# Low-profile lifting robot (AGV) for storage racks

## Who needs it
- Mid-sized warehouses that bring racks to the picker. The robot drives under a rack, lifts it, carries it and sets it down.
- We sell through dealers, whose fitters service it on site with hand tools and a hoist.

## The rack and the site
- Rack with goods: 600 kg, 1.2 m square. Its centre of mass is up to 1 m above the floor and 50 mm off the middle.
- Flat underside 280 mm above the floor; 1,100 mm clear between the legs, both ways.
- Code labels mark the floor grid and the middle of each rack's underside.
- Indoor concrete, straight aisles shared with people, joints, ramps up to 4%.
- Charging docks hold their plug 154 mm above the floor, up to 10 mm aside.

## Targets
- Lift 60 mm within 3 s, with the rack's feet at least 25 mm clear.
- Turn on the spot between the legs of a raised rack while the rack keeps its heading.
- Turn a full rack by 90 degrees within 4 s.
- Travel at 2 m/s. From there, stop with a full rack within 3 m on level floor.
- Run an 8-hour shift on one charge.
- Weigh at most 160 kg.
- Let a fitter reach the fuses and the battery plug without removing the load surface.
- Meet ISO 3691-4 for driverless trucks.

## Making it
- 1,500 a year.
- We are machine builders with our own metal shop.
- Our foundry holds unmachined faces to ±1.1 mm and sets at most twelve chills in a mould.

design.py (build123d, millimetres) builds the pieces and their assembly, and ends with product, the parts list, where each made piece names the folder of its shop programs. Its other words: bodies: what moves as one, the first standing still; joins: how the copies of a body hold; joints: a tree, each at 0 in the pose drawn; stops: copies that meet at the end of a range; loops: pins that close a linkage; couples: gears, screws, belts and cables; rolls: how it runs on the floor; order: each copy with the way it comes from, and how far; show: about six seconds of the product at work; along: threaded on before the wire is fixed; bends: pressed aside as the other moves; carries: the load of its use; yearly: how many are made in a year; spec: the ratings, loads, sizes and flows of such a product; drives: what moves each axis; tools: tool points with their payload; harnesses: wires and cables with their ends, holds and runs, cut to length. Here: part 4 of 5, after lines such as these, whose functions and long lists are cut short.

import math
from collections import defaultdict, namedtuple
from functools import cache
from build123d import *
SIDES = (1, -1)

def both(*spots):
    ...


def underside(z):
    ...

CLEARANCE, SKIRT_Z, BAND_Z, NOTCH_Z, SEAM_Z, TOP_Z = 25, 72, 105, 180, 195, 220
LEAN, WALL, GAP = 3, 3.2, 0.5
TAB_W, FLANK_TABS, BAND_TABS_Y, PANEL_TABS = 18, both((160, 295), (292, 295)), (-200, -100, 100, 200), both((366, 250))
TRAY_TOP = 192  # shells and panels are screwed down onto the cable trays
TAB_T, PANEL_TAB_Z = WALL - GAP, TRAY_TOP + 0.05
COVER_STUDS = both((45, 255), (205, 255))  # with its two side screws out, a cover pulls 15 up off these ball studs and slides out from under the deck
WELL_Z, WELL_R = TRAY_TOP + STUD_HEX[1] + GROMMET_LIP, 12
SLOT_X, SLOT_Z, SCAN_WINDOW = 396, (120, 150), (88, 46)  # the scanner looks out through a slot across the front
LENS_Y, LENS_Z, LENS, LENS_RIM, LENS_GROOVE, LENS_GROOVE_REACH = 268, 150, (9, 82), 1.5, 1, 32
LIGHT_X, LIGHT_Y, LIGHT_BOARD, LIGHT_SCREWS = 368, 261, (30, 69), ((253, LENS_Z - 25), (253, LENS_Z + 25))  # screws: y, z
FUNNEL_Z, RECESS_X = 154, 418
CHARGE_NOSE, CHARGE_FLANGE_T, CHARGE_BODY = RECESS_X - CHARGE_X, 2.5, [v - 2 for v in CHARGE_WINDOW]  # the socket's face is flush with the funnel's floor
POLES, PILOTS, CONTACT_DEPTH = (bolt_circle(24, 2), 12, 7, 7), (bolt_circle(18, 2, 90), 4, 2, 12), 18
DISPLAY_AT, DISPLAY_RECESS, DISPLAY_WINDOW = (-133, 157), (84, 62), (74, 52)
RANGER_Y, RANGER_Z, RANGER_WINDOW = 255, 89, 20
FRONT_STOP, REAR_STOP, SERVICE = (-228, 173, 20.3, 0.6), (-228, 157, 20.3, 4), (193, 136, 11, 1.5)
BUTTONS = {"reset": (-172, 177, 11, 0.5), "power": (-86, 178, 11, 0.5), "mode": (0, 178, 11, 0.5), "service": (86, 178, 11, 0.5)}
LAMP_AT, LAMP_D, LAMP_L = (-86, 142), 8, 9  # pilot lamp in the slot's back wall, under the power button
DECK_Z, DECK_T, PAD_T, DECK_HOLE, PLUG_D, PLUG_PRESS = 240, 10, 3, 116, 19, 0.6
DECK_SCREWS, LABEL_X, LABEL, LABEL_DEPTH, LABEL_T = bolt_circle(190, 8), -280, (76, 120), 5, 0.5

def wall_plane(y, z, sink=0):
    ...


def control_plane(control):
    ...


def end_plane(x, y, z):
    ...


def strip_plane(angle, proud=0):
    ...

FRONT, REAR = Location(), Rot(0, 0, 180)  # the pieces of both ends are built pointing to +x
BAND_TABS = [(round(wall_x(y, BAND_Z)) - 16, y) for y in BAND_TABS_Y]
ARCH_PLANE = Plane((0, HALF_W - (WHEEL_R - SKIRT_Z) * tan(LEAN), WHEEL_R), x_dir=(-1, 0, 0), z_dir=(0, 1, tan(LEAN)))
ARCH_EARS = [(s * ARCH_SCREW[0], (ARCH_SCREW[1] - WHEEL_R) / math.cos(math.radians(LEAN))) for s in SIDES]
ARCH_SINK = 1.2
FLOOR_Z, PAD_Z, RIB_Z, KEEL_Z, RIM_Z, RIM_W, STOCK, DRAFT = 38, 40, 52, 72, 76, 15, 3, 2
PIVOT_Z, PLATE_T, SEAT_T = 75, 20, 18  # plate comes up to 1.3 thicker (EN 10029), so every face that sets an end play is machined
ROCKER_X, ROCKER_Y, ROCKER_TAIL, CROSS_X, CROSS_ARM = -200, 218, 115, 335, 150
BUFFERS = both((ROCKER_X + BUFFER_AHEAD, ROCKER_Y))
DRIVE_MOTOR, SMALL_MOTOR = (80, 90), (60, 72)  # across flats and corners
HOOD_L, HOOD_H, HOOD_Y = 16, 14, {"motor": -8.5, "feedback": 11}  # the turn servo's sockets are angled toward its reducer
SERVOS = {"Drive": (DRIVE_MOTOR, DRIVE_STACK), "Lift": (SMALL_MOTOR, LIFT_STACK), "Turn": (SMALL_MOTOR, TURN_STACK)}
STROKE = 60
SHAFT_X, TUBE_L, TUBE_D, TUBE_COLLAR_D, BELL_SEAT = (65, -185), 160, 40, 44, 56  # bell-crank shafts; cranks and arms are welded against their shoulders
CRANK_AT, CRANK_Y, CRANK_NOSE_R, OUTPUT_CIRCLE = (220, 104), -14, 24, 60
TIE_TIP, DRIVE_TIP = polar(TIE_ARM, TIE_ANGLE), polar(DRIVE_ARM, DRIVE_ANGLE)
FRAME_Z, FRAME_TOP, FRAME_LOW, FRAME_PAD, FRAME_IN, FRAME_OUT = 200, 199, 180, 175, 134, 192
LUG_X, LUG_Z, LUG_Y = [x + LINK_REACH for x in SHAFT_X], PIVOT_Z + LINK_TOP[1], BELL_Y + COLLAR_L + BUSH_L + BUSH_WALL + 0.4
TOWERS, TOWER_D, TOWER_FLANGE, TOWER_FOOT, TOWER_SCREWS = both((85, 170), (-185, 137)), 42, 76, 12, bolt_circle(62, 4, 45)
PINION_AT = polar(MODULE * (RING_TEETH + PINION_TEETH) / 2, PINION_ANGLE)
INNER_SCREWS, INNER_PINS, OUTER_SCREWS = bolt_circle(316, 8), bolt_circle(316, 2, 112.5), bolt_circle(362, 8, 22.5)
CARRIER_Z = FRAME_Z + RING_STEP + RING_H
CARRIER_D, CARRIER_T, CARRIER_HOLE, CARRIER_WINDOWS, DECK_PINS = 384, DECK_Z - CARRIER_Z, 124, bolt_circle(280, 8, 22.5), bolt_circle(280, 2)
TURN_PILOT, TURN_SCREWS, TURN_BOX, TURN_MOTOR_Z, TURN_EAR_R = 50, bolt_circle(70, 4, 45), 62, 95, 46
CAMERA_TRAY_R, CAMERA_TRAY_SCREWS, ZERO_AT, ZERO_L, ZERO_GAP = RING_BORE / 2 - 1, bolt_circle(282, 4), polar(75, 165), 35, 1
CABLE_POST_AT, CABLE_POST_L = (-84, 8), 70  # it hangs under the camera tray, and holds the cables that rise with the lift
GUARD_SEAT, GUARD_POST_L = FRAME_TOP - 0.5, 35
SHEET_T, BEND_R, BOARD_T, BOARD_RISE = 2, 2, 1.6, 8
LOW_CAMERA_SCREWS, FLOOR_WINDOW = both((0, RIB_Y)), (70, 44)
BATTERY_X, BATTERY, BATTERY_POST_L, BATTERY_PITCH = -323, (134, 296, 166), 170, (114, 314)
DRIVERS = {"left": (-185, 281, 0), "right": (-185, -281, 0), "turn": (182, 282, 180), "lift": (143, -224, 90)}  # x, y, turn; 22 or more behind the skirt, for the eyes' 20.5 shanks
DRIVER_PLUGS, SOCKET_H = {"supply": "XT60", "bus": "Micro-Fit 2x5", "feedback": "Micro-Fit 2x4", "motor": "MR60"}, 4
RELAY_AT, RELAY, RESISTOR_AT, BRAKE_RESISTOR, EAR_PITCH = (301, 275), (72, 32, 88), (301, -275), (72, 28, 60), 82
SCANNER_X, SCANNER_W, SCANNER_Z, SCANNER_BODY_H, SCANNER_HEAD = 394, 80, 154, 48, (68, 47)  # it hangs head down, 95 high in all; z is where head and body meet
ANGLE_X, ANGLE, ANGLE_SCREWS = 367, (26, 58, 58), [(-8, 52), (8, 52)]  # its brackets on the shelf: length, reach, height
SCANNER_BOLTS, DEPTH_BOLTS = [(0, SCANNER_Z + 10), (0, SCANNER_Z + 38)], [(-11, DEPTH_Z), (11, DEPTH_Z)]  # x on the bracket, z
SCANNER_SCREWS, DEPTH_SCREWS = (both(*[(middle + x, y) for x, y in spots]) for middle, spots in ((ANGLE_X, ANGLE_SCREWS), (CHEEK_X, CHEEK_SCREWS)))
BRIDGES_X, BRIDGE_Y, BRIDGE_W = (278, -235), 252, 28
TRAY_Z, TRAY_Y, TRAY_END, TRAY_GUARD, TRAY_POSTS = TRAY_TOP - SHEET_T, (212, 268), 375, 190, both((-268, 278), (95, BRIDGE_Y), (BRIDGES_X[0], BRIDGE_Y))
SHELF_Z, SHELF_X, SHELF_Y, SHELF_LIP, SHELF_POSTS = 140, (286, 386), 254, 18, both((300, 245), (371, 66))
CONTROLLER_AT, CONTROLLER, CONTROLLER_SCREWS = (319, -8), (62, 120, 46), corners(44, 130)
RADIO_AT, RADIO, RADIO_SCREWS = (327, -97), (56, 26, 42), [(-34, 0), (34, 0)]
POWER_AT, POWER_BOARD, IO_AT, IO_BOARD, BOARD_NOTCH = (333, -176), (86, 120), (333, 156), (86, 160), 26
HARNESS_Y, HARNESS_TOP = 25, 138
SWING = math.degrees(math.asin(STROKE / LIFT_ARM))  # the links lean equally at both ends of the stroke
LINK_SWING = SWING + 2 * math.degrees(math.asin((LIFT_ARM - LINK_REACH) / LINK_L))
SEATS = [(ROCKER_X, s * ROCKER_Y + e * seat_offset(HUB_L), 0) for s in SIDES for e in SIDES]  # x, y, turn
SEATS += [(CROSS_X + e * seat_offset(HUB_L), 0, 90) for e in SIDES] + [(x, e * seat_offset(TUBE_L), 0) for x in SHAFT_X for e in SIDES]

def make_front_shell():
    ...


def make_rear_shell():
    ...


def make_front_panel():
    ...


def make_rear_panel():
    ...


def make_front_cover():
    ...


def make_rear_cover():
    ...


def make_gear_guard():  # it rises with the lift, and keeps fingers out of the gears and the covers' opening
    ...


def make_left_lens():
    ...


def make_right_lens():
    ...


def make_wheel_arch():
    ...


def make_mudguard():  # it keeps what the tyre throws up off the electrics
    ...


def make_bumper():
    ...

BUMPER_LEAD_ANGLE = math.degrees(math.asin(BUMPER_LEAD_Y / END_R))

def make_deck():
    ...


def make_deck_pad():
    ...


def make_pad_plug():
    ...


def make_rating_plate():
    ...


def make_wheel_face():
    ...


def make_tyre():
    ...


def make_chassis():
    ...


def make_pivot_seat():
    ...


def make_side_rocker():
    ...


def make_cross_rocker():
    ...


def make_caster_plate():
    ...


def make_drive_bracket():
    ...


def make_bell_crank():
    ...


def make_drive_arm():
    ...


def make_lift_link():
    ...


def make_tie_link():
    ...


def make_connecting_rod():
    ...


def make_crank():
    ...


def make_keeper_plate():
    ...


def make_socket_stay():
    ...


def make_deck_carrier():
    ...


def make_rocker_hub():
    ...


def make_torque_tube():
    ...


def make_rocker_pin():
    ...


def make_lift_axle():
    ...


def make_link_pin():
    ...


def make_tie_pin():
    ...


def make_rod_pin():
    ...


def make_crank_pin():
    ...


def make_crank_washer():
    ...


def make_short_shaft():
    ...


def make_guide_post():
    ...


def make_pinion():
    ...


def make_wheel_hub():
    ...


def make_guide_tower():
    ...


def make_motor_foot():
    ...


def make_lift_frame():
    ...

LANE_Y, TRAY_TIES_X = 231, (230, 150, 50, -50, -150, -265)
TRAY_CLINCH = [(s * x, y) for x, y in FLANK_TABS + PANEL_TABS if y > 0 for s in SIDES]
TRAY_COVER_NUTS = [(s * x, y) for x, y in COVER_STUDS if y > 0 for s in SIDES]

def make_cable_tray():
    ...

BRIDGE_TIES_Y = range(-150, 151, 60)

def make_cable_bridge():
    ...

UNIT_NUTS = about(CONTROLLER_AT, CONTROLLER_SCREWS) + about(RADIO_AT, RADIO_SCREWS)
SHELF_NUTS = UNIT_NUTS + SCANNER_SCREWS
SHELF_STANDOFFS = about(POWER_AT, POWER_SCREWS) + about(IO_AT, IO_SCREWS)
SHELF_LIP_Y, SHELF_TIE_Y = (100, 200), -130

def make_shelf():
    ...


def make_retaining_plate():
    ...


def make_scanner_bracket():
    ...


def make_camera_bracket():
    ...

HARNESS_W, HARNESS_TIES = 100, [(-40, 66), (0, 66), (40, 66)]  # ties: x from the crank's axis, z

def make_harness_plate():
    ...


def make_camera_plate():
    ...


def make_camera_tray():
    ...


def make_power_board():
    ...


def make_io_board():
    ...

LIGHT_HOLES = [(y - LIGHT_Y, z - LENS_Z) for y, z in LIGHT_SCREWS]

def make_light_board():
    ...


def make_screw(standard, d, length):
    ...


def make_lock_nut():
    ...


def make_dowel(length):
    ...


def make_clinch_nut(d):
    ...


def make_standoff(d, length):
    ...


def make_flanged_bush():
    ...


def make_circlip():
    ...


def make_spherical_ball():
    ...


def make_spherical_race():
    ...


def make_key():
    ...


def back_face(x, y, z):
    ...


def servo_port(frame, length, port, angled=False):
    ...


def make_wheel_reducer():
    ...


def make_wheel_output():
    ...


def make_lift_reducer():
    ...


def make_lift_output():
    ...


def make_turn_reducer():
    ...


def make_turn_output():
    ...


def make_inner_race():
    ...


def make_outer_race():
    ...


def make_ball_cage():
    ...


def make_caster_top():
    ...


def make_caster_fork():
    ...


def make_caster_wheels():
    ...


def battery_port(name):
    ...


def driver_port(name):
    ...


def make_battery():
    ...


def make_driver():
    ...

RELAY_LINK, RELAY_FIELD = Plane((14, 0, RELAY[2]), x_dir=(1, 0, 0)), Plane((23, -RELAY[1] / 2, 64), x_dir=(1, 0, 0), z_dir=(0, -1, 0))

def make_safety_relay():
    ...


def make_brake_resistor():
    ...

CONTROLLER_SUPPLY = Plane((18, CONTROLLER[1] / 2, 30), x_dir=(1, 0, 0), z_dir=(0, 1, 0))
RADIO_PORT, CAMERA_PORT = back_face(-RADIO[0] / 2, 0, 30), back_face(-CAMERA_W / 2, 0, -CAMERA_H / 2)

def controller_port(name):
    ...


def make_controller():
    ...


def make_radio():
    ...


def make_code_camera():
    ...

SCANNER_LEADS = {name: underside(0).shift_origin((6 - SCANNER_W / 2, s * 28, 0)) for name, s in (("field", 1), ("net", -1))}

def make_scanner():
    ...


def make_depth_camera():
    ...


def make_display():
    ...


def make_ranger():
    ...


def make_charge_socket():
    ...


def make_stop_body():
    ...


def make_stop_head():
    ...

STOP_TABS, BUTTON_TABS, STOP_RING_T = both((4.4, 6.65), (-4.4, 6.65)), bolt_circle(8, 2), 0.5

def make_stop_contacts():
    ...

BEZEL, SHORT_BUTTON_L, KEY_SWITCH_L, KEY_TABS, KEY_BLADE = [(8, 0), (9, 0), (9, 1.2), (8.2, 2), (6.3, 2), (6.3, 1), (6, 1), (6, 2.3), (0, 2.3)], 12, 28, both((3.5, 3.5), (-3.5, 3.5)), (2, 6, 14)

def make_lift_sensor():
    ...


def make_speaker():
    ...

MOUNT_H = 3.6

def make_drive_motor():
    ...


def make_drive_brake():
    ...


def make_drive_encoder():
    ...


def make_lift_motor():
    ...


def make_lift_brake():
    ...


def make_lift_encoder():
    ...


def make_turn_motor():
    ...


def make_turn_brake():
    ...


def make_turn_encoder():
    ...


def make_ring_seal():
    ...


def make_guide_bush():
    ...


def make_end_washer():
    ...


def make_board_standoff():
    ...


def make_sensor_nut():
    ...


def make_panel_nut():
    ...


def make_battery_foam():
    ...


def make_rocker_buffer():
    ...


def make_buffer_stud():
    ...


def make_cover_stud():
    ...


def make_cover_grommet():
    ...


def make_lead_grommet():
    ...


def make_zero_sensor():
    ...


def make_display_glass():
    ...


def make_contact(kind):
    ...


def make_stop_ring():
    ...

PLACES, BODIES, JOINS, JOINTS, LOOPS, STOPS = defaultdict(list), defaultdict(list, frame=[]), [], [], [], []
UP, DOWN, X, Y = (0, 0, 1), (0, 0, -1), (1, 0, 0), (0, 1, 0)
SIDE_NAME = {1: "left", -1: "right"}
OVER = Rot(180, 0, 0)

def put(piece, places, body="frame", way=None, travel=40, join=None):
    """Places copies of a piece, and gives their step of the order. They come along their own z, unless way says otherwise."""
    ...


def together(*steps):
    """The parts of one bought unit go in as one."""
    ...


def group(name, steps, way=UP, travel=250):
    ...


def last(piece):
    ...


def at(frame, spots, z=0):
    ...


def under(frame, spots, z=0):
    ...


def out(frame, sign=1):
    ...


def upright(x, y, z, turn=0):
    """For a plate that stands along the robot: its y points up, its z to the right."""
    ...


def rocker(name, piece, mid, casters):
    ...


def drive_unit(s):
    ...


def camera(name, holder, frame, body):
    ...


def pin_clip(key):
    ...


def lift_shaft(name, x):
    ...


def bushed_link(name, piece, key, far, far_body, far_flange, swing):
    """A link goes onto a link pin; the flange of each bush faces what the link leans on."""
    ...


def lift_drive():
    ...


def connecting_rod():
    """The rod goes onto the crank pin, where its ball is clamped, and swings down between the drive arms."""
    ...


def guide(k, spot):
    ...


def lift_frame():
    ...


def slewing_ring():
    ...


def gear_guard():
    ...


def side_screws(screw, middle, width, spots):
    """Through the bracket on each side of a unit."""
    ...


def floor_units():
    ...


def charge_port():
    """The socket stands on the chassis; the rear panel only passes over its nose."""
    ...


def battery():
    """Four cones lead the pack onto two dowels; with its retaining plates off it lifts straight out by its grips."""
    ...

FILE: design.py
def shelf():
    base, top, board_z = Pos(0, 0, SHELF_Z), SHELF_Z + SHEET_T, SHELF_Z + BOARD_RISE
    steps = [put("Shelf post", at(FRONT, SHELF_POSTS, PAD_Z))]
    steps += group("shelf", [put("Shelf", base), put("Clinch nut", under(base, SHELF_NUTS), join=("press", "Shelf-1")), put("Board standoff", at(base, SHELF_STANDOFFS), way=DOWN, join=("press", "Shelf-1"))])
    steps += [put("Tray screw", at(base, SHELF_POSTS, SHEET_T)), put("Controller", Pos(*CONTROLLER_AT, top)), put("Radio", Pos(*RADIO_AT, top)), put("Sheet screw", at(base, UNIT_NUTS, 2 * SHEET_T))]
    brackets = [put("Scanner bracket", Pos(ANGLE_X, 0, top) * turn, way=(0, s, 0)) for s, turn in zip(SIDES, (FRONT, REAR))]
    steps += group("scanner", [put("Scanner", Pos(SCANNER_X, 0, SCANNER_Z)), *brackets, *side_screws("Plate screw", ANGLE_X, SCANNER_W, SCANNER_BOLTS)])
    steps += [put("Sheet screw", at(base, SCANNER_SCREWS, 2 * SHEET_T))]
    return steps + [put("Power board", Pos(*POWER_AT, board_z)), put("IO board", Pos(*IO_AT, board_z)), put("Small screw", at(FRONT, SHELF_STANDOFFS, board_z + BOARD_T))]


def cable_trays():
    steps = [put("Tray post", at(FRONT, TRAY_POSTS, PAD_Z))]
    for s, turn in zip(SIDES, (FRONT, REAR)):
        base = turn * Pos(0, 0, TRAY_Z)
        tray = put("Cable tray", base)
        press = ("press", last("Cable tray"))
        nuts = {"Clinch nut": under(base, TRAY_CLINCH), "Cover nut": under(base, TRAY_COVER_NUTS), "Bridge nut": under(base, [(s * BRIDGES_X[1], BRIDGE_Y)])}
        steps += group(SIDE_NAME[s] + " tray", [tray, *[put(nut, places, join=press) for nut, places in nuts.items()]])
    steps += [put("Cable bridge", [Pos(x, 0, TRAY_Z + SHEET_T) for x in BRIDGES_X])]
    return steps + [put("Tray screw", [Pos(x, y, TRAY_Z + SHEET_T * (1 + (x in BRIDGES_X))) for x, y in TRAY_POSTS + both((BRIDGES_X[1], BRIDGE_Y))])]


def bumper(end, side):
    way = tuple(Plane(end).x_dir)
    steps = [put("Lead grommet", end * strip_plane(side * BUMPER_LEAD_ANGLE, -0.2).location, join=("press", "Chassis-1"))]
    steps += [put("Ribbon switch", end, way=way, travel=160, join=("glue", "Chassis-1"))]
    return steps + [put("Bumper", end, way=way, travel=160, join=("glue", "Chassis-1"))]


def wheel_arch(turn, side):
    place = turn * ARCH_PLANE.location
    return group(SIDE_NAME[side] + " arch", [put("Wheel arch", place), put("Mudguard", place, way=out(place, -1), join=("glue", last("Wheel arch")))], (0, side, 0), 70)


def control(piece, end, seat):
    face = end * control_plane(seat).location
    return [put(piece, face), put("Panel nut", face * Pos(0, 0, -WALL) * OVER, travel=32)]


def stop_button(end, seat):
    face = end * control_plane(seat).location
    top = face * Pos(0, 0, STOP_RING_T)
    return [put("Stop ring", face), together(put("Stop body", top), put("Stop head", top)), put("Panel nut", face * Pos(0, 0, -WALL) * OVER, travel=12), put("Stop contacts", top, way=out(top, -1), travel=12)]


def front_fittings():
    steps = [put(piece, FRONT, way=(-1, 0, 0), travel=20, join=("glue", "Front panel-1")) for piece in ("Left lens", "Right lens")]
    boards = [Plane((LIGHT_X - BOARD_T, s * LIGHT_Y, LENS_Z), x_dir=(0, s, 0), z_dir=X).location for s in SIDES]
    steps += [put("Light board", boards, way=(-1, 0, 0)), put("Light screw", [p for light in boards for p in under(light, LIGHT_HOLES)])]
    steps += [put("Pilot lamp", end_plane(SLOT_X, *LAMP_AT).location, travel=70, join=("snap", "Front panel-1"))]
    steps += stop_button(FRONT, FRONT_STOP) + [step for name in ("reset", "power", "mode") for step in control(f"{name.capitalize()} button", FRONT, BUTTONS[name])]
    switch, nut = control("Key switch", FRONT, BUTTONS["service"])
    return steps + [together(switch, put("Switch key", PLACES["Key switch"][0] * Pos(0, 0, BEZEL[-1][1]))), nut]


def rear_fittings():
    screen = REAR * end_plane(RECESS_X, *DISPLAY_AT).location
    steps = [together(put("Display", screen, join=("snap", "Rear panel-1")), put("Display glass", screen * Pos(0, 0, 1)))]
    steps += [put("Range sensor", REAR * wall_plane(s * (RANGER_Y + 0.6), RANGER_Z).location, join=("snap", "Rear shell-1")) for s in SIDES]
    return steps + stop_button(REAR, REAR_STOP) + control("Service socket", REAR, SERVICE) + rear_wall_wiring()


def wall(name, end, fittings):
    steps = [put(name + " shell", end), put(name + " panel", end, travel=110), put("Band nut", at(end, BAND_TABS, BAND_Z + WALL), way=tuple(-Plane(end).x_dir)),
             put("Band screw", under(end, BAND_TABS, BAND_Z - WALL), travel=14)]
    return group(name.lower() + " wall", steps + fittings(), tuple(Plane(end).x_dir), 420) + [put("Sheet screw", at(end, FLANK_TABS, SEAM_Z) + at(end, PANEL_TABS, PANEL_TAB_Z + TAB_T))]


def covers():
    steps = []
    for name, end in (("Front cover", FRONT), ("Rear cover", REAR)):
        studs = put("Cover stud", at(end, COVER_STUDS, TRAY_TOP))
        lid, grommets = put(name, end), put("Cover grommet", at(end, COVER_STUDS, WELL_Z), way=DOWN, join=("snap", name + "-1"))
        JOINS.extend([grommet, stud, "snap"] for grommet, stud in zip(grommets["put"], studs["put"]))
        steps += [studs, *group(name.lower(), [lid, grommets], UP, 80)]
    return steps + [put("Arch screw", at(turn * ARCH_PLANE.location, ARCH_EARS, -ARCH_SINK)) for turn in (FRONT, REAR)]


def deck():
    carrier, top = Pos(0, 0, CARRIER_Z), DECK_Z + DECK_T
    steps = group("deck carrier", [
        put("Deck carrier", carrier, "turntable"), put("Zero mark", under(carrier, [ZERO_AT]), "turntable"),
        put("Dowel", at(carrier, DECK_PINS, 0.5), "turntable", join=("press", "Deck carrier-1"))], UP, 40)
    return steps + [
        put("Carrier screw", at(carrier, OUTER_SCREWS, CARRIER_T - 0.24), "turntable"),
        *group("deck", [put("Deck", Pos(0, 0, DECK_Z), "turntable"), put("Deck pad", Pos(0, 0, top), "turntable", join=("glue", "Deck-1")),
                        put("Rating plate", Pos(LABEL_X, 0, top - LABEL_DEPTH), "turntable", join=("glue", "Deck-1"))], UP, 40),
        put("Deck screw", at(FRONT, DECK_SCREWS, top - 0.04), "turntable"),
        put("Pad plug", at(FRONT, DECK_SCREWS, top), "turntable", join=("press", "Deck pad-1"))]


# ---------------------------------------------------------------- Wiring
# +48V: battery, 60 A fuse -> power board -> a fuse for each servo driver (FEEDS).
# Charge: the socket has its own port on the battery, with a 30 A fuse and a relay that closes only while the seated plug bridges both pilots.
# Above 56.6 V (the 15 cells are full at 54.8) a chopper on the power board turns what braking feeds back into heat, in the brake resistor.
# The power button and the resistor's thermostat lie in series in the battery's wake loop: when it opens, contactor and charge relay drop.
# DUMP_SENSE shows a blown fuse, an open resistor or a chopper that stays on for 2 s; the robot then stops and the battery is switched off over CAN.
# +24V: step-down converter on the power board, 2 A fuse -> IO board -> controller, safety relay, drivers' logic, display, lights, sensors: 1.6 A in all.
# Each motor has two cables from its driver: three phases, and encoder with brake; the driver feeds the brake from its own 48 V.
# The drivers hang on CAN in a chain, which the lift's and the right wheel's driver terminate. The pair is twisted inside the looms too
# Stop: the safety relay watches two pulsed channels through both stop buttons, the scanner's two OSSD outputs, the end resistor of each
# bumper, and the microcontroller's heartbeat (ALIVE), which ends when the controller falls silent. Any of them drops HALT, a wire of its own to each
# driver's quick-stop input. The relay follows the ramp on the wheels' encoder tracks: at standstill, or at once if a wheel doesn't slow, it drops STO1
# and STO2, and all four brakes close. Stop buttons, bumpers and heartbeat latch until the reset button is let go; a field stop ends 2 s after the field is clear.
# Fields: from the tracks and the lift's two sensors the relay picks one of eight, by three antivalent pairs: up to 0.3, 0.8, 1.4 and 2 m/s they are
# 0.2, 0.6, 1.4 and 2.7 m long; with the deck down as wide as the robot, so that it passes between a rack's legs, and otherwise as wide as the rack.
# The key switch has two pulsed channels and mutes no field: while it is held, the relay allows 0.1 m/s away from a pressed bumper, and drops STO at anything else.
# Cameras take their 5 V by USB and the radio its 24 V by Ethernet, all from the controller.

LINK_PINS, CAN_PINS = "+24V GND VSENSE DUMP_SENSE WAKE_C WAKE_B".split(), ["+24V", "GND", "CANH", "CANL"]
BUS_PINS, TRACKS = CAN_PINS + ["STO1", "STO2", "HALT"], ["LEFT_A", "LEFT_B", "RIGHT_A", "RIGHT_B"]
FIELD_PINS = "+24V GND OSSD1 OSSD2 FIELD_A1 FIELD_A2 FIELD_B1 FIELD_B2 FIELD_C1 FIELD_C2".split()
SENSOR_PINS = (1, 3, 4)  # plus, minus and output of an M8 sensor plug, IEC 60947-5-2
IO_PLUGS = {  # reference: the nets of its pins
    "J1": LINK_PINS,
    "J2": CAN_PINS,
    "J3": BUS_PINS + TRACKS,
    "J4": "STOP_A1 STOP_A2 STOP_B1 STOP_B2 EDGE_R1 EDGE_R2 +24V GND CANH CANL +24V GND RANGE_L RANGE_R WAKE_A WAKE_B TX RX GND +3V3".split(),
    "J5": "TEST_A STOP_A1 TEST_B STOP_B1 TEST_A KEY_A TEST_B KEY_B EDGE_F1 EDGE_F2 RESET +24V WAKE_A WAKE_C MODE GND +24V GND +24V LIGHT_L +24V LIGHT_R".split(),
    "J6": "+24V GND DOWN +24V GND UP +24V GND ZERO".split(),
    "J7": ["SPK+", "SPK-"],
    "J9": "+24V GND TEST_A TEST_B STOP_A2 STOP_B2 EDGE_F1 EDGE_F2 STO1 ALIVE STO2 HALT RESET KEY_A KEY_B EDGE_R1 EDGE_R2 DOWN UP GND".split() + TRACKS,
}
FEEDS = {"lift": ("J2", 15, 10), "right": ("J3", 30, 18), "left": ("J4", 30, 18), "turn": ("J5", 15, 10)}  # socket on the power board, fuse, rated amps
MAIN_AMPS = sum(FEEDS[axis][2] for axis in ("left", "right", "turn")) + 1  # with the controls; the lift runs only at a standstill. A peak of 75 A lasts about a second
COLOURS = {"+": "red", "GND": "black", "CANH": "yellow", "CANL": "green", "STO": "orange", "HALT": "orange", "TEST": "orange", "WAKE": "violet", "BRAKE": "brown", "": "white"}
HARNESSES = []
FLOOR_MOUNTS = [(-46, 28, 0), (40, 28, 0), (96, 28, 0), (-408, 116, 90), (160, 185, 90), (140, 215, 90)]  # x, y, turn
BACK, RIGHT = (-1, 0, 0), (0, -1, 0)
BRIDGE_TOP = TRAY_TOP + SHEET_T
TRAY_RUN = {"via": ["t0"] + [v for k in range(1, len(TRAY_TIES_X)) for v in (TRAY_TIES_X[k - 1] - TRAY_TIES_X[k] + 1, f"t{k}")], "cover": "braid"}


def place_of(copy):
    piece, number = copy.rsplit("-", 1)
    return PLACES[piece][int(number) - 1]


def plug(copy, by, mouth, **more):
    """An end on a bought unit; mouth is a plane in the unit's coordinates."""
    mouth = Plane(place_of(copy) * mouth.location)
    return {"on": copy, "by": by, "at": list(mouth.origin), "out": list(mouth.z_dir), "row": list(mouth.x_dir), **more}


def tabs_of(copy, spots, z):
    return plug(copy, "spade 2.8", underside(z), pins={str(k): list(place.position) for k, place in enumerate(at(place_of(copy), spots, z), 1)})


def driver_plug(axis, port):
    return plug(f"Servo driver-{list(DRIVERS).index(axis) + 1}", DRIVER_PLUGS[port], driver_port(port).offset(SOCKET_H))


def battery_plug(port, by):
    return plug("Battery-1", by, battery_port(port).offset(SOCKET_H))


def controller_plug(port, by):
    return plug("Controller-1", by, controller_port(port).offset(1))


def io(ref):
    return {"board": "IO board-1", "ref": ref}


def power(ref):
    return {"board": "Power board-1", "ref": ref, "keyed": "numbered sleeves"}


def inline(by, y, way, **more):
    """One half of a plug pair that lies on the rear end of the left tray."""
    return {"on": "Cable tray-1", "by": by, "at": [-318, y, TRAY_TOP + 3.6], "out": list(way), "row": list(Y), **more}


def tie(copy, spot, along):
    return {"tie": copy, "at": list(spot), "along": list(along)}


def tray_ties(side, d):
    return {f"t{k}": tie(f"Cable tray-{SIDES.index(side) + 1}", (x, side * LANE_Y, TRAY_TOP + d / 2), BACK) for k, x in enumerate(TRAY_TIES_X)}


def bridge_ties(bridge, lane, z, places):
    return {f"{'fr'[bridge]}{k}": tie(f"Cable bridge-{bridge + 1}", (BRIDGES_X[bridge] + lane * BRIDGE_W / 4, BRIDGE_TIES_Y[k], z), Y) for k in places}


def post_tie(k, reach, z):
    x, y = TRAY_POSTS[k]
    return tie(f"Tray post-{k + 1}", (x + reach, y, z), DOWN)

def mount_tie(copy, d):
    seat = Plane(place_of(copy))
    return tie(copy, seat.offset(MOUNT_H + d / 2).origin, seat.x_dir)


def mounted(steps, host, spot, normal, along, d):
    """Sticks a tie mount onto a copy, and ties a bundle of diameter d to it."""
    body = next(name for name, members in BODIES.items() if host in members)
    steps.append(put("Tie mount", Plane(spot, x_dir=along, z_dir=normal).location, body, travel=6, join=("glue", host)))
    return mount_tie(last("Tie mount"), d)


def wires(nets, a, b, size="AWG24", amps=0.1, first=(1, 1)):
    """Wires pin by pin between two ends, from the pins named in first onward."""
    colour = lambda net: next(name for key, name in COLOURS.items() if net.startswith(key))
    return [[net, f"{a}.{first[0] + k}", f"{b}.{first[1] + k}", f"{size} {colour(net)}", amps] for k, net in enumerate(nets)]


def io_wires(ref, pin, count, end, first=1, size="AWG24"):
    return wires(IO_PLUGS[ref][pin - 1:pin - 1 + count], ref, end, size, first=(pin, first))


def feed_wires(axis):
    ref, fuse, amps = FEEDS[axis]
    return wires(["GND", "+48V_" + axis.upper()], ref, axis, "AWG12 silicone" if fuse > 15 else "AWG16 silicone", amps)


def usb(a, b):
    return {"kind": "USB cable, flex", "d": 3.5, "from": a, "to": b, "amps": 0.3}


def ethernet(a, b):
    return {"kind": "Cat6 slim patch cable", "d": 3.8, "from": a, "to": b, "amps": 0.15}


def twisted(*via):
    return {"via": list(via), "cover": "twisted"}


def sleeved(*via):
    return {"via": list(via), "cover": "sleeve"}


def harness(name, after, ends, holds, runs, **contents):
    HARNESSES.append({"name": name, "after": after, "ends": ends, "holds": holds, "runs": runs, **contents})


def servo_cables(axis, kind, number, after, holds, phases, feedback):
    frame, stack = SERVOS[kind]
    for (port, part, length), ties, run in zip((("motor", "motor", stack[0]), ("feedback", "encoder", stack[2])), holds, (phases, feedback)):
        mouth = servo_port(frame, length, port, kind == "Turn").offset(SOCKET_H - 1)
        ends = {"driver": driver_plug(axis, port), "servo": plug(f"{kind} {part}-{number}", DRIVER_PLUGS[port], mouth)}
        if port == "motor":
            size, amps = {"Drive": "AWG14 silicone", "Lift": "AWG16 silicone", "Turn": "AWG16 flex"}[kind], FEEDS[axis][2]
            contents = {"wires": [[f"{phase}_{axis.upper()}", f"driver.{k}", f"servo.{k}", f"{size} {colour}", amps] for k, phase, colour in zip((1, 2, 3), "UVW", ("yellow", "green", "blue"))]}
        else:
            nets = [f"{net}_{axis.upper()}" for net in ("+5V", "GND", "DATA+", "DATA-", "BRAKE+", "BRAKE-")]
            cores = [[net, str(k), str(k), colour, 0.5] for k, (net, colour) in enumerate(zip(nets, ("brown", "white", "green", "yellow", "pink", "grey")), 1)]
            contents = {"cables": [{"kind": "6x0.14 screened robot cable", "from": "driver", "to": "servo", "cores": cores}]}
        harness(f"{axis.capitalize()} {port}", after, ends, ties, [run], **contents)


def motor_wiring():
    steps = []
    for number, s in enumerate(SIDES, 1):
        holds = [{"tie": mounted(steps, f"Cable tray-{number}", (x, s * y, TRAY_Z), DOWN, (lean, s, 0), d)} for x, y, lean, d in ((-122, 244, -0.5, 7.6), (-162, 224, -0.3, 4.8))]
        servo_cables(SIDE_NAME[s], "Drive", number, last("Tie mount"), holds,
                     ["servo", 160, [-92, s * 190, 115], [-102, s * 196, 160], "tie", 85, [-138, s * 275, 165], "driver"],
                     ["servo", 205, [-100, s * 132, 100], [-140, s * 172, 150], "tie", 105, [-173, s * 270, 165], "driver"])
    servo_cables("lift", "Lift", 1, last("Tie mount"), ({}, {}), ["servo", 125, [180, -190, 176], "driver"], ["servo", 170, [200, -265, 180], [160, -226, 170], "driver"])
    return steps


def turn_wiring():
    """Each cable is tied to the rising motor and to the floor; only the U between the two ties flexes."""
    steps, holds, flank = [], [], PINION_AT[0] - SMALL_MOTOR[0] / 2
    for port, y, mount, d in (("motor", 158, "Tie mount-5", 6), ("feedback", 196, "Tie mount-6", 5)):
        holds += [{"rising": mounted(steps, "Turn motor-1", (flank, y, TURN_MOTOR_Z + HOOD_Y[port]), BACK, RIGHT, d), "fixed": mount_tie(mount, d)}]
    servo_cables("turn", "Turn", 1, last("Tie mount"), holds,
                 ["servo", 13.5, "rising", 150, [171, 118, 84], [168, 108, 68], [163, 140, 52], "fixed", 210, [158, 226, 62], [140, 240, 125], [138, 262, 160], "driver"],
                 ["servo", 35.5, "rising", 210, [165, 140, 104], [150, 122, 78], [141, 160, 47], "fixed", 215, [140, 252, 72], [152, 250, 130], [162, 262, 162], "driver"])
    return steps


def sensor_wiring():
    steps, plate_y = [], HARNESS_Y + SHEET_T + 3.5
    ends = {"J6": io("J6"), "high": controller_plug("high", "USB-A"), "low": controller_plug("low", "USB-A"), "zero": plug("Zero sensor-1", "M8 4", underside(-ZERO_L))}
    ends |= {name: plug(f"Code camera-{k}", "USB-C", CAMERA_PORT.offset(1)) for k, name in enumerate(("floor camera", "rack camera"), 1)}
    ends |= {name: plug(f"Lift sensor-{k}", "lead", underside(0)) for k, name in enumerate(("down", "up"), 1)}
    holds = {f"m{k}": mount_tie(f"Tie mount-{k + 1}", 7) for k in range(3)}
    holds |= {f"p{k}": tie("Harness plate-1", (CRANK_AT[0] + x, plate_y, z), X) for k, (x, z) in enumerate(HARNESS_TIES)}
    holds["post"] = tie("Cable post-1", (CABLE_POST_AT[0] + 6.8, CABLE_POST_AT[1], FRAME_Z - CABLE_POST_L + 5), DOWN) | {"after": "@upper camera"}
    harness("Sensors", "IO board-1", ends, holds, [
        ["rack camera", 75, [-72, 2, 172], "post", 185, [-90, 12, 100], [-125, 22, 85], [-105, 26, 58], "m0"],
        ["zero", 29, "post"],
        ["floor camera", 95, [-72, 12, 68], "m0", 88, "m1", 58, "m2", 95, [135, 30, 60], "p0"],
        sleeved("p0", 41, "p1", 41, "p2", 195, [276, 60, 90], [274, 90, 150], [288, 100, 184], "J6"),
        ["p0", 175, [204, 42, 92], [208, 36, 150], [236, 24, 173], "low"],
        ["p0", 158, [208, 44, 90], [222, 40, 145], [242, 41, 170], "high"],
        ["down", 60, [258, 40, 95], "p2"],
        ["up", 85, [182, 40, 108], [165, 36, 80], "p0"]],
        wires=[w for pin, end in ((1, "down"), (4, "up")) for w in io_wires("J6", pin, 3, end, size="AWG26 flex")]
        + [w for pin, contact in enumerate(SENSOR_PINS, 7) for w in io_wires("J6", pin, 1, "zero", contact, "AWG26 flex")],
        cables=[usb("high", "rack camera"), usb("low", "floor camera")])
    ends = {"net": controller_plug("scanner", "RJ45"), "usb": controller_plug("depth", "USB-A"), "scanner": plug("Scanner-1", "lead", SCANNER_LEADS["net"]), "depth": plug("Depth camera-1", "lead", back_face(-22, 20, 3))}
    holds = {"m": mounted(steps, "Shelf-1", (296, 42, SHELF_Z), DOWN, (1, -0.5, 0), 6.2)}
    harness("Look ahead", last("Tie mount"), ends, holds, [
        ["net", 130, [236, 36, 150], [250, 58, 128], "m", 130, [330, 14, 122], [354, -20, 124], "scanner"],
        ["usb", 115, [238, 46, 135], [262, 52, 116], "m", 120, [360, 26, 108], "depth"]], cables=[ethernet("net", "scanner"), usb("usb", "depth")])
    ends = {"scanner": plug("Scanner-1", "lead", SCANNER_LEADS["field"]), "relay": plug("Safety relay-1", "Micro-Fit 2x5", RELAY_FIELD.offset(SOCKET_H))}
    holds = {f"m{k}": mounted(steps, "Shelf-1", (x, y, SHELF_Z), DOWN, Y, 5.8) for k, (x, y) in enumerate(((357, 100), (357, 190)))}
    harness("Protective field", last("Tie mount"), ends, holds, [sleeved("scanner", 95, [356, 42, 127], "m0", 91, "m1", 85, [332, 222, 112], "relay")], wires=wires(FIELD_PINS, "relay", "scanner", amps=0.2))
    harness("Safety relay", last("Tie mount"), {"J9": io("J9"), "relay": plug("Safety relay-1", "Micro-Fit 2x12", RELAY_LINK.offset(SOCKET_H))}, {},
            [["J9", 46, [318, 266, 156], "relay"]], wires=wires(IO_PLUGS["J9"], "J9", "relay", amps=0.3))
    harness("Brake resistor", last("Tie mount"), {"J8": {"board": "Power board-1", "ref": "J8"}, "resistor": plug("Brake resistor-1", "lead", Plane((18, 0, BRAKE_RESISTOR[2])))}, {},
            [["J8", 85, [319, -268, 146], "resistor"]], wires=wires(["+48V_BRAKE", "DUMP"], "J8", "resistor", "AWG14 silicone", 8))
    harness("Thermostat", last("Tie mount"), {"J9": power("J9"), "thermostat": plug("Brake resistor-1", "lead", Plane((-8, 0, BRAKE_RESISTOR[2])))}, {},
            [["J9", 120, [303, -248, 174], [295, -272, 150], "thermostat"]], wires=wires(LINK_PINS[4:], "J9", "thermostat", "AWG24 silicone"))
    harness("Radio", last("Tie mount"), {"net": controller_plug("radio", "RJ45"), "radio": plug("Radio-1", "RJ45", RADIO_PORT.offset(1))}, {},
            [["net", 90, [240, -74, 176], "radio"]], cables=[ethernet("net", "radio")])
    harness("Controller", last("Tie mount"), {"J2": io("J2"), "controller": plug("Controller-1", "Micro-Fit 2x2", CONTROLLER_SUPPLY.offset(1))}, {},
            [twisted("J2", 60, [339, 86, 184], "controller")], wires=wires(CAN_PINS, "J2", "controller", "AWG22", 0.9))
    harness("Loudspeaker", last("Tie mount"), {"J7": io("J7"), "speaker": plug("Loudspeaker-1", "lead", end_plane(18, 0, 16))}, {},
            [["speaker", 180, [258, 180, 72], [274, 158, 140], [282, 150, 172], "J7"]], wires=io_wires("J7", 1, 2, "speaker"))
    return steps


def power_wiring():
    def ends(*axes):
        return {key: end for axis in axes for key, end in ((FEEDS[axis][0], power(FEEDS[axis][0])), (axis, driver_plug(axis, "supply")))}

    steps = []
    holds = {"m": mounted(steps, "Cable tray-2", (250, -232, TRAY_Z), DOWN, (-1, -0.4, 0), 5.8)}
    harness("Lift supply", last("Tie mount"), ends("lift"), holds, [["J2", 110, [312, -200, 192], [285, -213, 182], "m", 145, [190, -250, 152], [155, -266, 152], "lift"]], wires=feed_wires("lift"))
    harness("Turn supply", last("Tie mount"), ends("turn"), {**bridge_ties(0, -1, TRAY_TOP - 2.9, (1, 3, 5)), "post": post_tie(4, -8.7, 166)},
            [["J5", 107, [314, -140, 190], [286, -128, 183], "f1", 121, "f3", 121, "f5", 112, [266, 205, 182], "post", 75, "turn"]], wires=feed_wires("turn"))
    holds = {"fork": {"at": [284, -192, 204], "along": [-1, -0.6, 0]}, **tray_ties(-1, 16.4), **bridge_ties(1, -1, BRIDGE_TOP + 5, (0, 2, 4))}
    holds |= {"t0": tray_ties(-1, 12)["t0"], "m": mounted(steps, "Cable tray-1", (-254, 230, TRAY_Z), DOWN, (0.25, 1, 0), 9.2)}
    lugs = {ref: {"board": "Power board-1", "ref": ref, "by": "ring M5", "out": list(BACK)} for ref in ("J1", "J7")}
    harness("Main power", last("Tie mount"), {**lugs, "battery": battery_plug("load", "SB50"), **ends("right", "left")}, holds, [
        ["J1", 175, [255, -180, 168], [205, -218, 203], "t1"],
        ["J7", 170, [258, -192, 168], [210, -220, 203], "t1"],
        ["J3", 67, "fork", 71, "t0"],
        ["J4", 73, "fork"],
        TRAY_RUN,
        ["t5", 76, [-300, -215, 198], "battery"],
        ["t4", 150, [-178, -254, 199], [-190, -284, 186], [-224, -283, 155], "right"],
        ["t4", 155, [-215, -218, 201], [-240, -190, 199], "r0", 121, "r2", 121, "r4", 150, [-246, 150, 199], [-257, 190, 188], "m", 100, [-236, 274, 168], "left"]],
        wires=wires(["GND"], "J7", "battery", "10 mm2 silicone", MAIN_AMPS) + wires(["+48V"], "J1", "battery", "10 mm2 silicone", MAIN_AMPS, (1, 2)) + feed_wires("right") + feed_wires("left"))
    return steps


def signal_wiring():
    ends = {"J1": io("J1"), "J3": io("J3"), "J4": io("J4"), "link": {"board": "Power board-1", "ref": "J6"}, "battery": battery_plug("data", "Micro-Fit 2x2"), **{axis: driver_plug(axis, "bus") for axis in DRIVERS}}
    ends |= {"wall": inline("Micro-Fit 2x8", 248, X), "bumper": inline("JST SM 2", 226, X)}
    holds = {"fork": {"at": [290, 210, 203], "along": [-1, 0.5, 0.1]}, **tray_ties(1, 10.4)}
    holds |= {**bridge_ties(0, 1, BRIDGE_TOP + 3.2, (1, 2, 4)), **bridge_ties(1, 1, BRIDGE_TOP + 2.7, (1, 3, 5))}
    steps = []
    holds["m"] = mounted(steps, "Cable tray-2", (168, -226, TRAY_Z), DOWN, (-0.5, -1, 0), 4.6)
    holds["n"] = mounted(steps, "Cable tray-2", (-214, -230, TRAY_Z), DOWN, (0.1, -1, 0), 5)
    chain = [w for a, b in (("J3", "lift"), ("J3", "turn"), ("turn", "left"), ("left", "right")) for w in wires(BUS_PINS, a, b, amps=0.5)]
    chain += io_wires("J3", 8, 2, "left", 8) + io_wires("J3", 10, 2, "right", 8)
    harness("Signals", last("Tie mount"), ends, holds, [
        ["J4", 85, [328, 198, 195], "fork", 70, "t0"],
        twisted("J3", 65, [308, 192, 194], "fork"),
        TRAY_RUN,
        ["t5", 55, "wall"],
        ["t5", 43, "bumper"],
        twisted("t5", 95, [-296, 205, 196], "battery"),
        sleeved("t0", 160, [205, 236, 198], [184, 248, 196], [181, 274, 192], [194, 284, 155], "turn"),
        sleeved("t4", 145, [-178, 256, 197], [-190, 283, 182], "left"),
        twisted("t4", 142, [-205, 222, 197], [-226, 195, 197], "r5", 121, "r3", 121, "r1", 150, [-225, -150, 197], [-215, -195, 186], "n", 105, [-206, -274, 168], "right"),
        twisted("J3", 120, [304, 160, 196], [288, 130, 198], "f4", 121, "f2", 61, "f1", 195, [260, -135, 198], [205, -170, 190], "m", 85, [147, -250, 160], "lift"),
        ["J1", 150, [305, 72, 192], [288, 30, 198], "f2"],
        ["f1", 90, [297, -118, 197], [322, -123, 184], "link"]],
        wires=chain + wires(LINK_PINS[:2], "link", "J1", "AWG22", 1.6) + io_wires("J1", 3, 4, "link", 3)
        + io_wires("J4", 1, 4, "wall") + io_wires("J4", 5, 2, "bumper") + io_wires("J4", 7, 8, "wall", 5)
        + io_wires("J4", 17, 4, "wall", 13) + io_wires("J4", 15, 2, "battery") + io_wires("J4", 9, 2, "battery", 3))
    return steps


def bumper_lead(number, side):
    return plug(f"Ribbon switch-{number}", "lead", -strip_plane(side * BUMPER_LEAD_ANGLE))


def inner_wall(y, z):
    return Plane(REAR * wall_plane(y, z, WALL + 0.05).location)


def rear_wall_wiring():
    steps, holds, nets = [], {}, IO_PLUGS["J4"]
    for k, y in enumerate((-145, 0, 145)):
        seat = inner_wall(y, RANGER_Z)
        holds[f"m{k}"] = mounted(steps, "Rear shell-1", seat.origin, -seat.z_dir, seat.x_dir, 5)
    ends = {"wall": inline("Micro-Fit 2x8", 248, BACK, mates="Signals.wall", after="@rear wall", fitted_in_place=True), "stop": tabs_of("Stop contacts-2", STOP_TABS, -34),
            "display": plug("Display-1", "lead", Plane.XZ.offset(DISPLAY_WINDOW[1] / 2 - 0.2).shift_origin((-30, 0.2 - DISPLAY_WINDOW[1] / 2, -9))), "service": plug("Service socket-1", "lead", underside(-18))}
    ends |= {name: plug(f"Range sensor-{k}", "lead", underside(-12)) for k, name in enumerate(("right", "left"), 1)}
    ranging = [w for pin, end in ((11, "left"), (12, "right")) for w in wires(nets[10:12], "wall", end, "AWG26", first=(9, 1)) + wires([nets[pin + 1]], "wall", end, "AWG26", first=(pin, 3))]
    harness("Rear wall", last("Tie mount"), ends, {"fork": {"at": [-356, 200, 190], "along": [-0.3, -1, -0.8]}, **holds}, [
        ["wall", 70, [-350, 230, 199], "fork", 170, [-392, 180, 140], [-412, 182, 96], "m0", 150, [-438, 80, 89], "m1", 150, [-438, -80, 89], "m2", 150, [-375, -222, 112], "right"],
        ["fork", 60, [-345, 190, 168], "stop"],
        ["display", 85, [-412, 178, 104], "m0"],
        ["left", 165, [-375, 222, 112], "m0"],
        ["m2", 95, [-392, -182, 108], "service"]],
        wires=wires(nets[:4], "wall", "stop") + wires(CAN_PINS, "wall", "display", "AWG26", first=(5, 1)) + ranging + wires(nets[16:], "wall", "service", "AWG26", first=(13, 1)))
    return steps


def end_wiring():
    """Bumpers, charge socket and front panel, once both walls stand."""
    steps, pair = [], {"on": "Front panel-1", "by": "JST SM 2", "at": [404, 100, SLOT_Z[1] + WALL + 3.6], "row": list(X)}
    holds = {"m": mount_tie("Tie mount-4", 2.8), "tape": {"by": "tape", "on": "Rear panel-1", "at": [-412.8, 178, 150], "along": list(UP)}}
    harness("Rear bumper", last("Sheet screw"), {"strip": bumper_lead(2, -1), "pair": inline("JST SM 2", 226, BACK, mates="Signals.bumper", fitted_in_place=True)}, holds,
            [sleeved("strip", 80, [-420, 80, 44], "m", 150, [-402, 160, 70], [-400, 174, 115], "tape", 135, [-385, 185, 196], [-350, 208, 203], "pair")], wires=wires(IO_PLUGS["J4"][4:6], "pair", "strip"))
    holds = {"post": tie("Shelf post-3", (SHELF_POSTS[2][0] + 7, SHELF_POSTS[2][1], 100), UP)}
    harness("Front bumper", last("Sheet screw"), {"strip": bumper_lead(1, 1), "pair": {**pair, "out": list(RIGHT), "mates": "Front panel.bumper", "fitted_in_place": True}}, holds,
            [sleeved("strip", 120, [405, 74, 48], "post", 100, [389.5, 60, 132], [391, 66, 162], "pair")], wires=wires(IO_PLUGS["J5"][8:10], "pair", "strip"))
    ends = {"socket": plug("Charge socket-1", "lead", Plane((12, CHARGE_BODY[1] / 2, -8), x_dir=X, z_dir=Y)), "battery": battery_plug("charge", "XT60"), "pilot": battery_plug("pilot", "Micro-Fit 2x1")}
    seat = inner_wall(128, FUNNEL_Z + 22)
    holds = {"m": mounted(steps, "Rear panel-1", seat.origin, -seat.z_dir, seat.x_dir, 9.2)}
    harness("Charge", last("Tie mount"), ends, holds,
            [["socket", 135, [-400, -38, 188], [-415, -90, 184], "m", 130, [-382, -196, 178], "battery"], ["m", 125, [-385, -182, 162], "pilot"]],
            wires=wires(["GND", "+CHARGE"], "socket", "battery", "AWG12 silicone", 25) + wires(["PILOT1", "PILOT2"], "socket", "pilot", first=(3, 1)))
    ends = {"J5": io("J5"), "bumper": {**pair, "out": list(Y)}, "stop": tabs_of("Stop contacts-1", STOP_TABS, -34), "key": tabs_of("Key switch-1", KEY_TABS, -KEY_SWITCH_L - 7)}
    ends |= {name: tabs_of(f"{name.capitalize()} button-1", BUTTON_TABS, -33) for name in ("reset", "power")}
    ends |= {"mode": plug("Mode button-1", "lead", end_plane(6, 0, 1.5 - SHORT_BUTTON_L)), "lamp": plug("Pilot lamp-1", "lead", underside(-LAMP_L))}
    ends |= {name: {"board": f"Light board-{k}", "ref": "J1"} for k, name in enumerate(("left", "right"), 1)}
    ends["J5"]["fitted_in_place"] = True  # the leads of mode button and lamp pass their holes first
    holds = {f"m{k}": mounted(steps, "Scanner-1", (ANGLE_X + 6, s * 22, SCANNER_Z + SCANNER_BODY_H), UP, RIGHT, 6.6) for k, s in enumerate(SIDES)}
    holds["lip"] = tie("Shelf-1", (SHELF_X[1] - SHEET_T - 3.2, SHELF_TIE_Y, SHELF_Z + SHELF_LIP - 1), RIGHT)
    harness("Front panel", last("Tie mount"), ends, holds, [
        sleeved("J5", 135, [370, 112, 196], [372, 70, 207], "m0", 45, "m1", 130, [372, -62, 200], [376, -100, 166], "lip"),
        ["lip", 165, [356, -170, 176], [346, -205, 170], [342, -244, 158], "right"],
        ["J5", 160, [366, 160, 184], [345, 236, 166], "left"],
        ["J5", 90, [384, 142, 182], [402, 136, 162], "bumper"],
        ["J5", 85, [372, 105, 186], [378, 82, 178], "key"],
        ["m0", 135, [385, 48, 206], [420, 50, 190], [438, 38, 179], "mode"],
        ["m1", 90, [374, -56, 202], [380, -76, 182], "power"],
        ["lip", 70, [376, -104, 156], [374, -88, 147], "lamp"],
        ["lip", 45, [370, -142, 168], "reset"],
        ["lip", 110, [356, -170, 176], [346, -194, 174], "stop"]],
        wires=io_wires("J5", 1, 4, "stop") + io_wires("J5", 5, 4, "key") + [w for k, end in enumerate(("bumper", "reset", "power")) for w in io_wires("J5", 9 + 2 * k, 2, end)]
        + io_wires("J5", 15, 2, "mode", size="AWG24 flex") + io_wires("J5", 17, 2, "lamp", size="AWG24 flex")
        + wires(["+24V", "LIGHT_L>LIGHT"], "J5", "left", first=(19, 1)) + wires(["+24V", "LIGHT_R>LIGHT"], "J5", "right", first=(21, 1)))
    return steps


# ---------------------------------------------------------------- The order of assembly
# Every screw and standoff that goes into a tapped hole has a nylon locking patch, which its standard's name doesn't say

JOINTS.append({"name": "lift", "type": "slide", "on": "frame", "moves": "lift", "at": [*TOWERS[0], FRAME_PAD - 20], "axis": list(UP), "range": [0, STROKE]})
SHAFTS = dict(zip(("front shaft", "rear shaft"), SHAFT_X))
ORDER = [put("Chassis", FRONT), put("Tie mount", [Pos(x, y, FLOOR_Z) * Rot(0, 0, turn) for x, y, turn in FLOOR_MOUNTS], join=("glue", "Chassis-1"))]
ORDER += [put("Dowel", at(FRONT, [seat[:2] for seat in SEATS], PAD_Z - 12), join=("press", "Chassis-1"))]
ORDER += [together(put("Rocker buffer", place), put("Buffer stud", place)) for place in at(FRONT, BUFFERS, PAD_Z)]
ORDER += rocker("cross rocker", "Cross rocker", end_plane(CROSS_X, 0, PIVOT_Z).location, {f"front {SIDE_NAME[s]}": (CROSS_X, s * CROSS_ARM) for s in SIDES})
for side in SIDES:
    ORDER += rocker(SIDE_NAME[side] + " rocker", "Side rocker", upright(ROCKER_X, side * ROCKER_Y, PIVOT_Z), {f"rear {SIDE_NAME[side]}": (ROCKER_X - ROCKER_TAIL, side * ROCKER_Y)})
    ORDER += drive_unit(side)
ORDER += camera("lower camera", "Camera plate", Pos(0, 0, RIM_Z + SHEET_T) * OVER, "frame") + [put("Sheet screw", at(FRONT, LOW_CAMERA_SCREWS, RIM_Z + SHEET_T))]
ORDER += [step for name, x in SHAFTS.items() for step in lift_shaft(name, x)] + lift_drive() + connecting_rod()
for side in SIDES:
    ORDER += bushed_link(SIDE_NAME[side] + " tie", "Tie link", ("front shaft", "tie", side), (SHAFT_X[1] + TIE_TIP[0], PIVOT_Z + TIE_TIP[1]), "rear shaft", -1, SWING) + [pin_clip(("rear shaft", "tie", side))]
    for shaft, lug_x in zip(SHAFTS, LUG_X):
        ORDER += bushed_link(f"{shaft.split()[0]} {SIDE_NAME[side]} link", "Lift link", (shaft, "lift", side), (lug_x, LUG_Z), "lift", 1, LINK_SWING)
ORDER += [step for k, spot in enumerate(TOWERS) for step in guide(k, spot)] + floor_units() + shelf()
FRAME_STEPS, RING_STEPS = lift_frame(), slewing_ring()  # the looms on the floor are laid before these cover them
ORDER += sensor_wiring() + FRAME_STEPS + turn_wiring() + RING_STEPS + gear_guard() + charge_port() + battery() + cable_trays() + motor_wiring() + power_wiring() + signal_wiring()
ORDER += bumper(FRONT, 1) + bumper(REAR, -1) + wheel_arch(FRONT, 1) + wheel_arch(REAR, -1)
ORDER += wall("Front", FRONT, front_fittings) + wall("Rear", REAR, rear_fittings) + end_wiring() + covers() + deck()

SCREWS = {
    "Set screw": ("ISO4026", 6, 10),
    "Seat screw": ("ISO4762", 8, 25),
    "Caster screw": ("ISO4762", 8, 16),
    "Reducer screw": ("ISO4762", 8, 25),
    "Bracket screw": ("ISO4762", 10, 35),
    "Wheel screw": ("ISO4762", 5, 16),
    "Face screw": ("ISO7380", 4, 10),
    "Crank screw": ("ISO4762", 8, 25),
    "Foot screw": ("ISO4762", 10, 25),
    "Tower screw": ("ISO4762", 6, 25),
    "Turn screw": ("ISO4762", 6, 25),
    "Pinion screw": ("ISO7380", 6, 12),
    "Post screw": ("ISO4762", 8, 25),
    "Ring screw": ("DIN7984", 8, 35),
    "Carrier screw": ("ISO10642", 8, 25),
    "Deck screw": ("ISO10642", 8, 20),
    "Zero mark": ("ISO7380", 6, 10),
    "Tray screw": ("ISO7380", 6, 12),
    "Plate screw": ("ISO7380", 5, 10),
    "Unit screw": ("ISO4762", 4, 10),
    "Sheet screw": ("ISO7380", 4, 8),
    "Small screw": ("ISO7380", 3, 8),
    "Keeper screw": ("ISO4762", 5, 16),
    "Crank pin screw": ("ISO4762", 6, 16),
    "Band screw": ("ISO7380", 4, 12),
    "Arch screw": ("TAPPING", 4.2, 13),
    "Socket screw": ("ISO7380", 4, 12),
    "Stay screw": ("ISO4762", 8, 25),
    "Light screw": ("TAPPING", 2.9, 9.5),
}


def copies(piece, shape=None):
    shape = make_screw(*SCREWS[piece]) if shape is None else shape
    return [place * shape for place in PLACES[piece]]


if __name__ == "__main__":
    assembly = Compound(children=[
        *copies("Chassis", make_chassis()),  # Chassis
        *copies("Pivot seat", make_pivot_seat()),  # Pivot seat
        *copies("Side rocker", make_side_rocker()),  # Side rocker
        *copies("Cross rocker", make_cross_rocker()),  # Cross rocker
        *copies("Rocker hub", make_rocker_hub()),  # Rocker hub
        *copies("Caster plate", make_caster_plate()),  # Caster plate
        *copies("Rocker pin", make_rocker_pin()),  # Rocker pin
        *copies("Drive bracket", make_drive_bracket()),  # Drive bracket
        *copies("Wheel hub", make_wheel_hub()),  # Wheel hub
        *copies("Tyre", make_tyre()),  # Tyre
        *copies("Wheel face", make_wheel_face()),  # Wheel face
        *copies("Torque tube", make_torque_tube()),  # Torque tube
        *copies("Bell crank", make_bell_crank()),  # Bell crank
        *copies("Drive arm", make_drive_arm()),  # Drive arm
        *copies("Lift axle", make_lift_axle()),  # Lift axle
        *copies("Link pin", make_link_pin()),  # Link pin
        *copies("Short shaft", make_short_shaft()),  # Short shaft
        *copies("Keeper plate", make_keeper_plate()),  # Keeper plate
        *copies("Rod pin", make_rod_pin()),  # Rod pin
        *copies("Crank pin", make_crank_pin()),  # Crank pin
        *copies("Lift link", make_lift_link()),  # Lift link
        *copies("Tie link", make_tie_link()),  # Tie link
        *copies("Connecting rod", make_connecting_rod()),  # Connecting rod
        *copies("Crank", make_crank()),  # Crank
        *copies("Motor foot", make_motor_foot()),  # Motor foot
        *copies("Guide tower", make_guide_tower()),  # Guide tower
        *copies("Guide post", make_guide_post()),  # Guide post
        *copies("Lift frame", make_lift_frame()),  # Lift frame
        *copies("Pinion", make_pinion()),  # Pinion
        *copies("Deck carrier", make_deck_carrier()),  # Deck carrier
        *copies("Deck", make_deck()),  # Deck
        *copies("Deck pad", make_deck_pad()),  # Deck pad
        *copies("Pad plug", make_pad_plug()),  # Pad plug
        *copies("Rating plate", make_rating_plate()),  # Rating plate
        *copies("Front shell", make_front_shell()),  # Front shell
        *copies("Rear shell", make_rear_shell()),  # Rear shell
        *copies("Front panel", make_front_panel()),  # Front panel
        *copies("Rear panel", make_rear_panel()),  # Rear panel
        *copies("Front cover", make_front_cover()),  # Front cover
        *copies("Rear cover", make_rear_cover()),  # Rear cover
        *copies("Wheel arch", make_wheel_arch()),  # Wheel arch
        *copies("Gear guard", make_gear_guard()),  # Gear guard
        *copies("Left lens", make_left_lens()),  # Left lens
        *copies("Right lens", make_right_lens()),  # Right lens
        *copies("Bumper", make_bumper()),  # Bumper
        *copies("Mudguard", make_mudguard()),  # Mudguard
        *copies("Cable tray", make_cable_tray()),  # Cable tray
        *copies("Cable bridge", make_cable_bridge()),  # Cable bridge
        *copies("Shelf", make_shelf()),  # Shelf
        *copies("Retaining plate", make_retaining_plate()),  # Retaining plate
        *copies("Scanner bracket", make_scanner_bracket()),  # Scanner bracket
        *copies("Harness plate", make_harness_plate()),  # Harness plate
        *copies("Camera plate", make_camera_plate()),  # Camera plate
        *copies("Camera tray", make_camera_tray()),  # Camera tray
        *copies("Power board", make_power_board()),  # Power board
        *copies("IO board", make_io_board()),  # IO board
        *copies("Light board", make_light_board()),  # Light board
        *copies("Socket stay", make_socket_stay()),  # Socket stay
        *copies("Camera bracket", make_camera_bracket()),  # Camera bracket
        *copies("Tie pin", make_tie_pin()),  # Tie pin
        *copies("Crank washer", make_crank_washer()),  # Crank washer
        *copies("Wheel reducer", make_wheel_reducer()),  # Wheel reducer
        *copies("Wheel output", make_wheel_output()),  # Wheel output
        *copies("Drive motor", make_drive_motor()),  # Drive motor
        *copies("Drive brake", make_drive_brake()),  # Drive brake
        *copies("Drive encoder", make_drive_encoder()),  # Drive encoder
        *copies("Lift reducer", make_lift_reducer()),  # Lift reducer
        *copies("Lift output", make_lift_output()),  # Lift output
        *copies("Lift motor", make_lift_motor()),  # Lift motor
        *copies("Lift brake", make_lift_brake()),  # Lift brake
        *copies("Lift encoder", make_lift_encoder()),  # Lift encoder
        *copies("Turn reducer", make_turn_reducer()),  # Turn reducer
        *copies("Turn output", make_turn_output()),  # Turn output
        *copies("Turn motor", make_turn_motor()),  # Turn motor
        *copies("Turn brake", make_turn_brake()),  # Turn brake
        *copies("Turn encoder", make_turn_encoder()),  # Turn encoder
        *copies("Inner race", make_inner_race()),  # Inner race

        *copies("Outer race", make_outer_race()),  # Outer race
        *copies("Ball cage", make_ball_cage()),  # Ball cage
        *copies("Ring seal", make_ring_seal()),  # Ring seal
        *copies("Caster top", make_caster_top()),  # Caster top
        *copies("Caster fork", make_caster_fork()),  # Caster fork
        *copies("Caster wheels", make_caster_wheels()),  # Caster wheels
        *copies("Spherical race", make_spherical_race()),  # Spherical race
        *copies("Spherical ball", make_spherical_ball()),  # Spherical ball
        *copies("Flanged bush", make_flanged_bush()),  # Flanged bush
        *copies("Guide bush", make_guide_bush()),  # Guide bush
        *copies("Circlip", make_circlip()),  # Circlip
        *copies("Key", make_key()),  # Key
        *copies("Pinion washer", make_end_washer()),  # Pinion washer
        *copies("Bracket pin", make_dowel(24)),  # Bracket pin
        *copies("Dowel", make_dowel(20)),  # Dowel
        *copies("Clinch nut", make_clinch_nut(4)),  # Clinch nut
        *copies("Cover nut", make_clinch_nut(5)),  # Cover nut
        *copies("Bridge nut", make_clinch_nut(6)),  # Bridge nut
        *copies("Board standoff", make_board_standoff()),  # Board standoff
        *copies("Band nut", make_lock_nut()),  # Band nut
        *copies("Sensor nut", make_sensor_nut()),  # Sensor nut
        *copies("Panel nut", make_panel_nut()),  # Panel nut
        *copies("Shelf post", make_standoff(6, SHELF_Z - PAD_Z)),  # Shelf post
        *copies("Tray post", make_standoff(6, TRAY_Z - PAD_Z)),  # Tray post
        *copies("Battery post", make_standoff(6, BATTERY_POST_L)),  # Battery post
        *copies("Guard post", make_standoff(4, GUARD_POST_L)),  # Guard post
        *copies("Cable post", make_standoff(4, CABLE_POST_L)),  # Cable post
        *copies("Battery foam", make_battery_foam()),  # Battery foam
        *copies("Lead grommet", make_lead_grommet()),  # Lead grommet
        *copies("Rocker buffer", make_rocker_buffer()),  # Rocker buffer
        *copies("Buffer stud", make_buffer_stud()),  # Buffer stud
        *copies("Cover stud", make_cover_stud()),  # Cover stud
        *copies("Cover grommet", make_cover_grommet()),  # Cover grommet
        *copies("Battery", make_battery()),  # Battery
        *copies("Servo driver", make_driver()),  # Servo driver
        *copies("Safety relay", make_safety_relay()),  # Safety relay
        *copies("Brake resistor", make_brake_resistor()),  # Brake resistor
        *copies("Controller", make_controller()),  # Controller
        *copies("Radio", make_radio()),  # Radio
        *copies("Code camera", make_code_camera()),  # Code camera
        *copies("Scanner", make_scanner()),  # Scanner
        *copies("Depth camera", make_depth_camera()),  # Depth camera
        *copies("Lift sensor", make_lift_sensor()),  # Lift sensor
        *copies("Zero sensor", make_zero_sensor()),  # Zero sensor
        *copies("Range sensor", make_ranger()),  # Range sensor
        *copies("Loudspeaker", make_speaker()),  # Loudspeaker
        *copies("Display", make_display()),  # Display
        *copies("Display glass", make_display_glass()),  # Display glass
        *copies("Charge socket", make_charge_socket()),  # Charge socket
        *copies("Charge contact", make_contact(POLES)),  # Charge contact
        *copies("Pilot contact", make_contact(PILOTS)),  # Pilot contact
        *copies("Stop ring", make_stop_ring()),  # Stop ring
        *copies("Stop body", make_stop_body()),  # Stop body
        *copies("Stop head", make_stop_head()),  # Stop head
        *copies("Stop contacts", make_stop_contacts()),  # Stop contacts
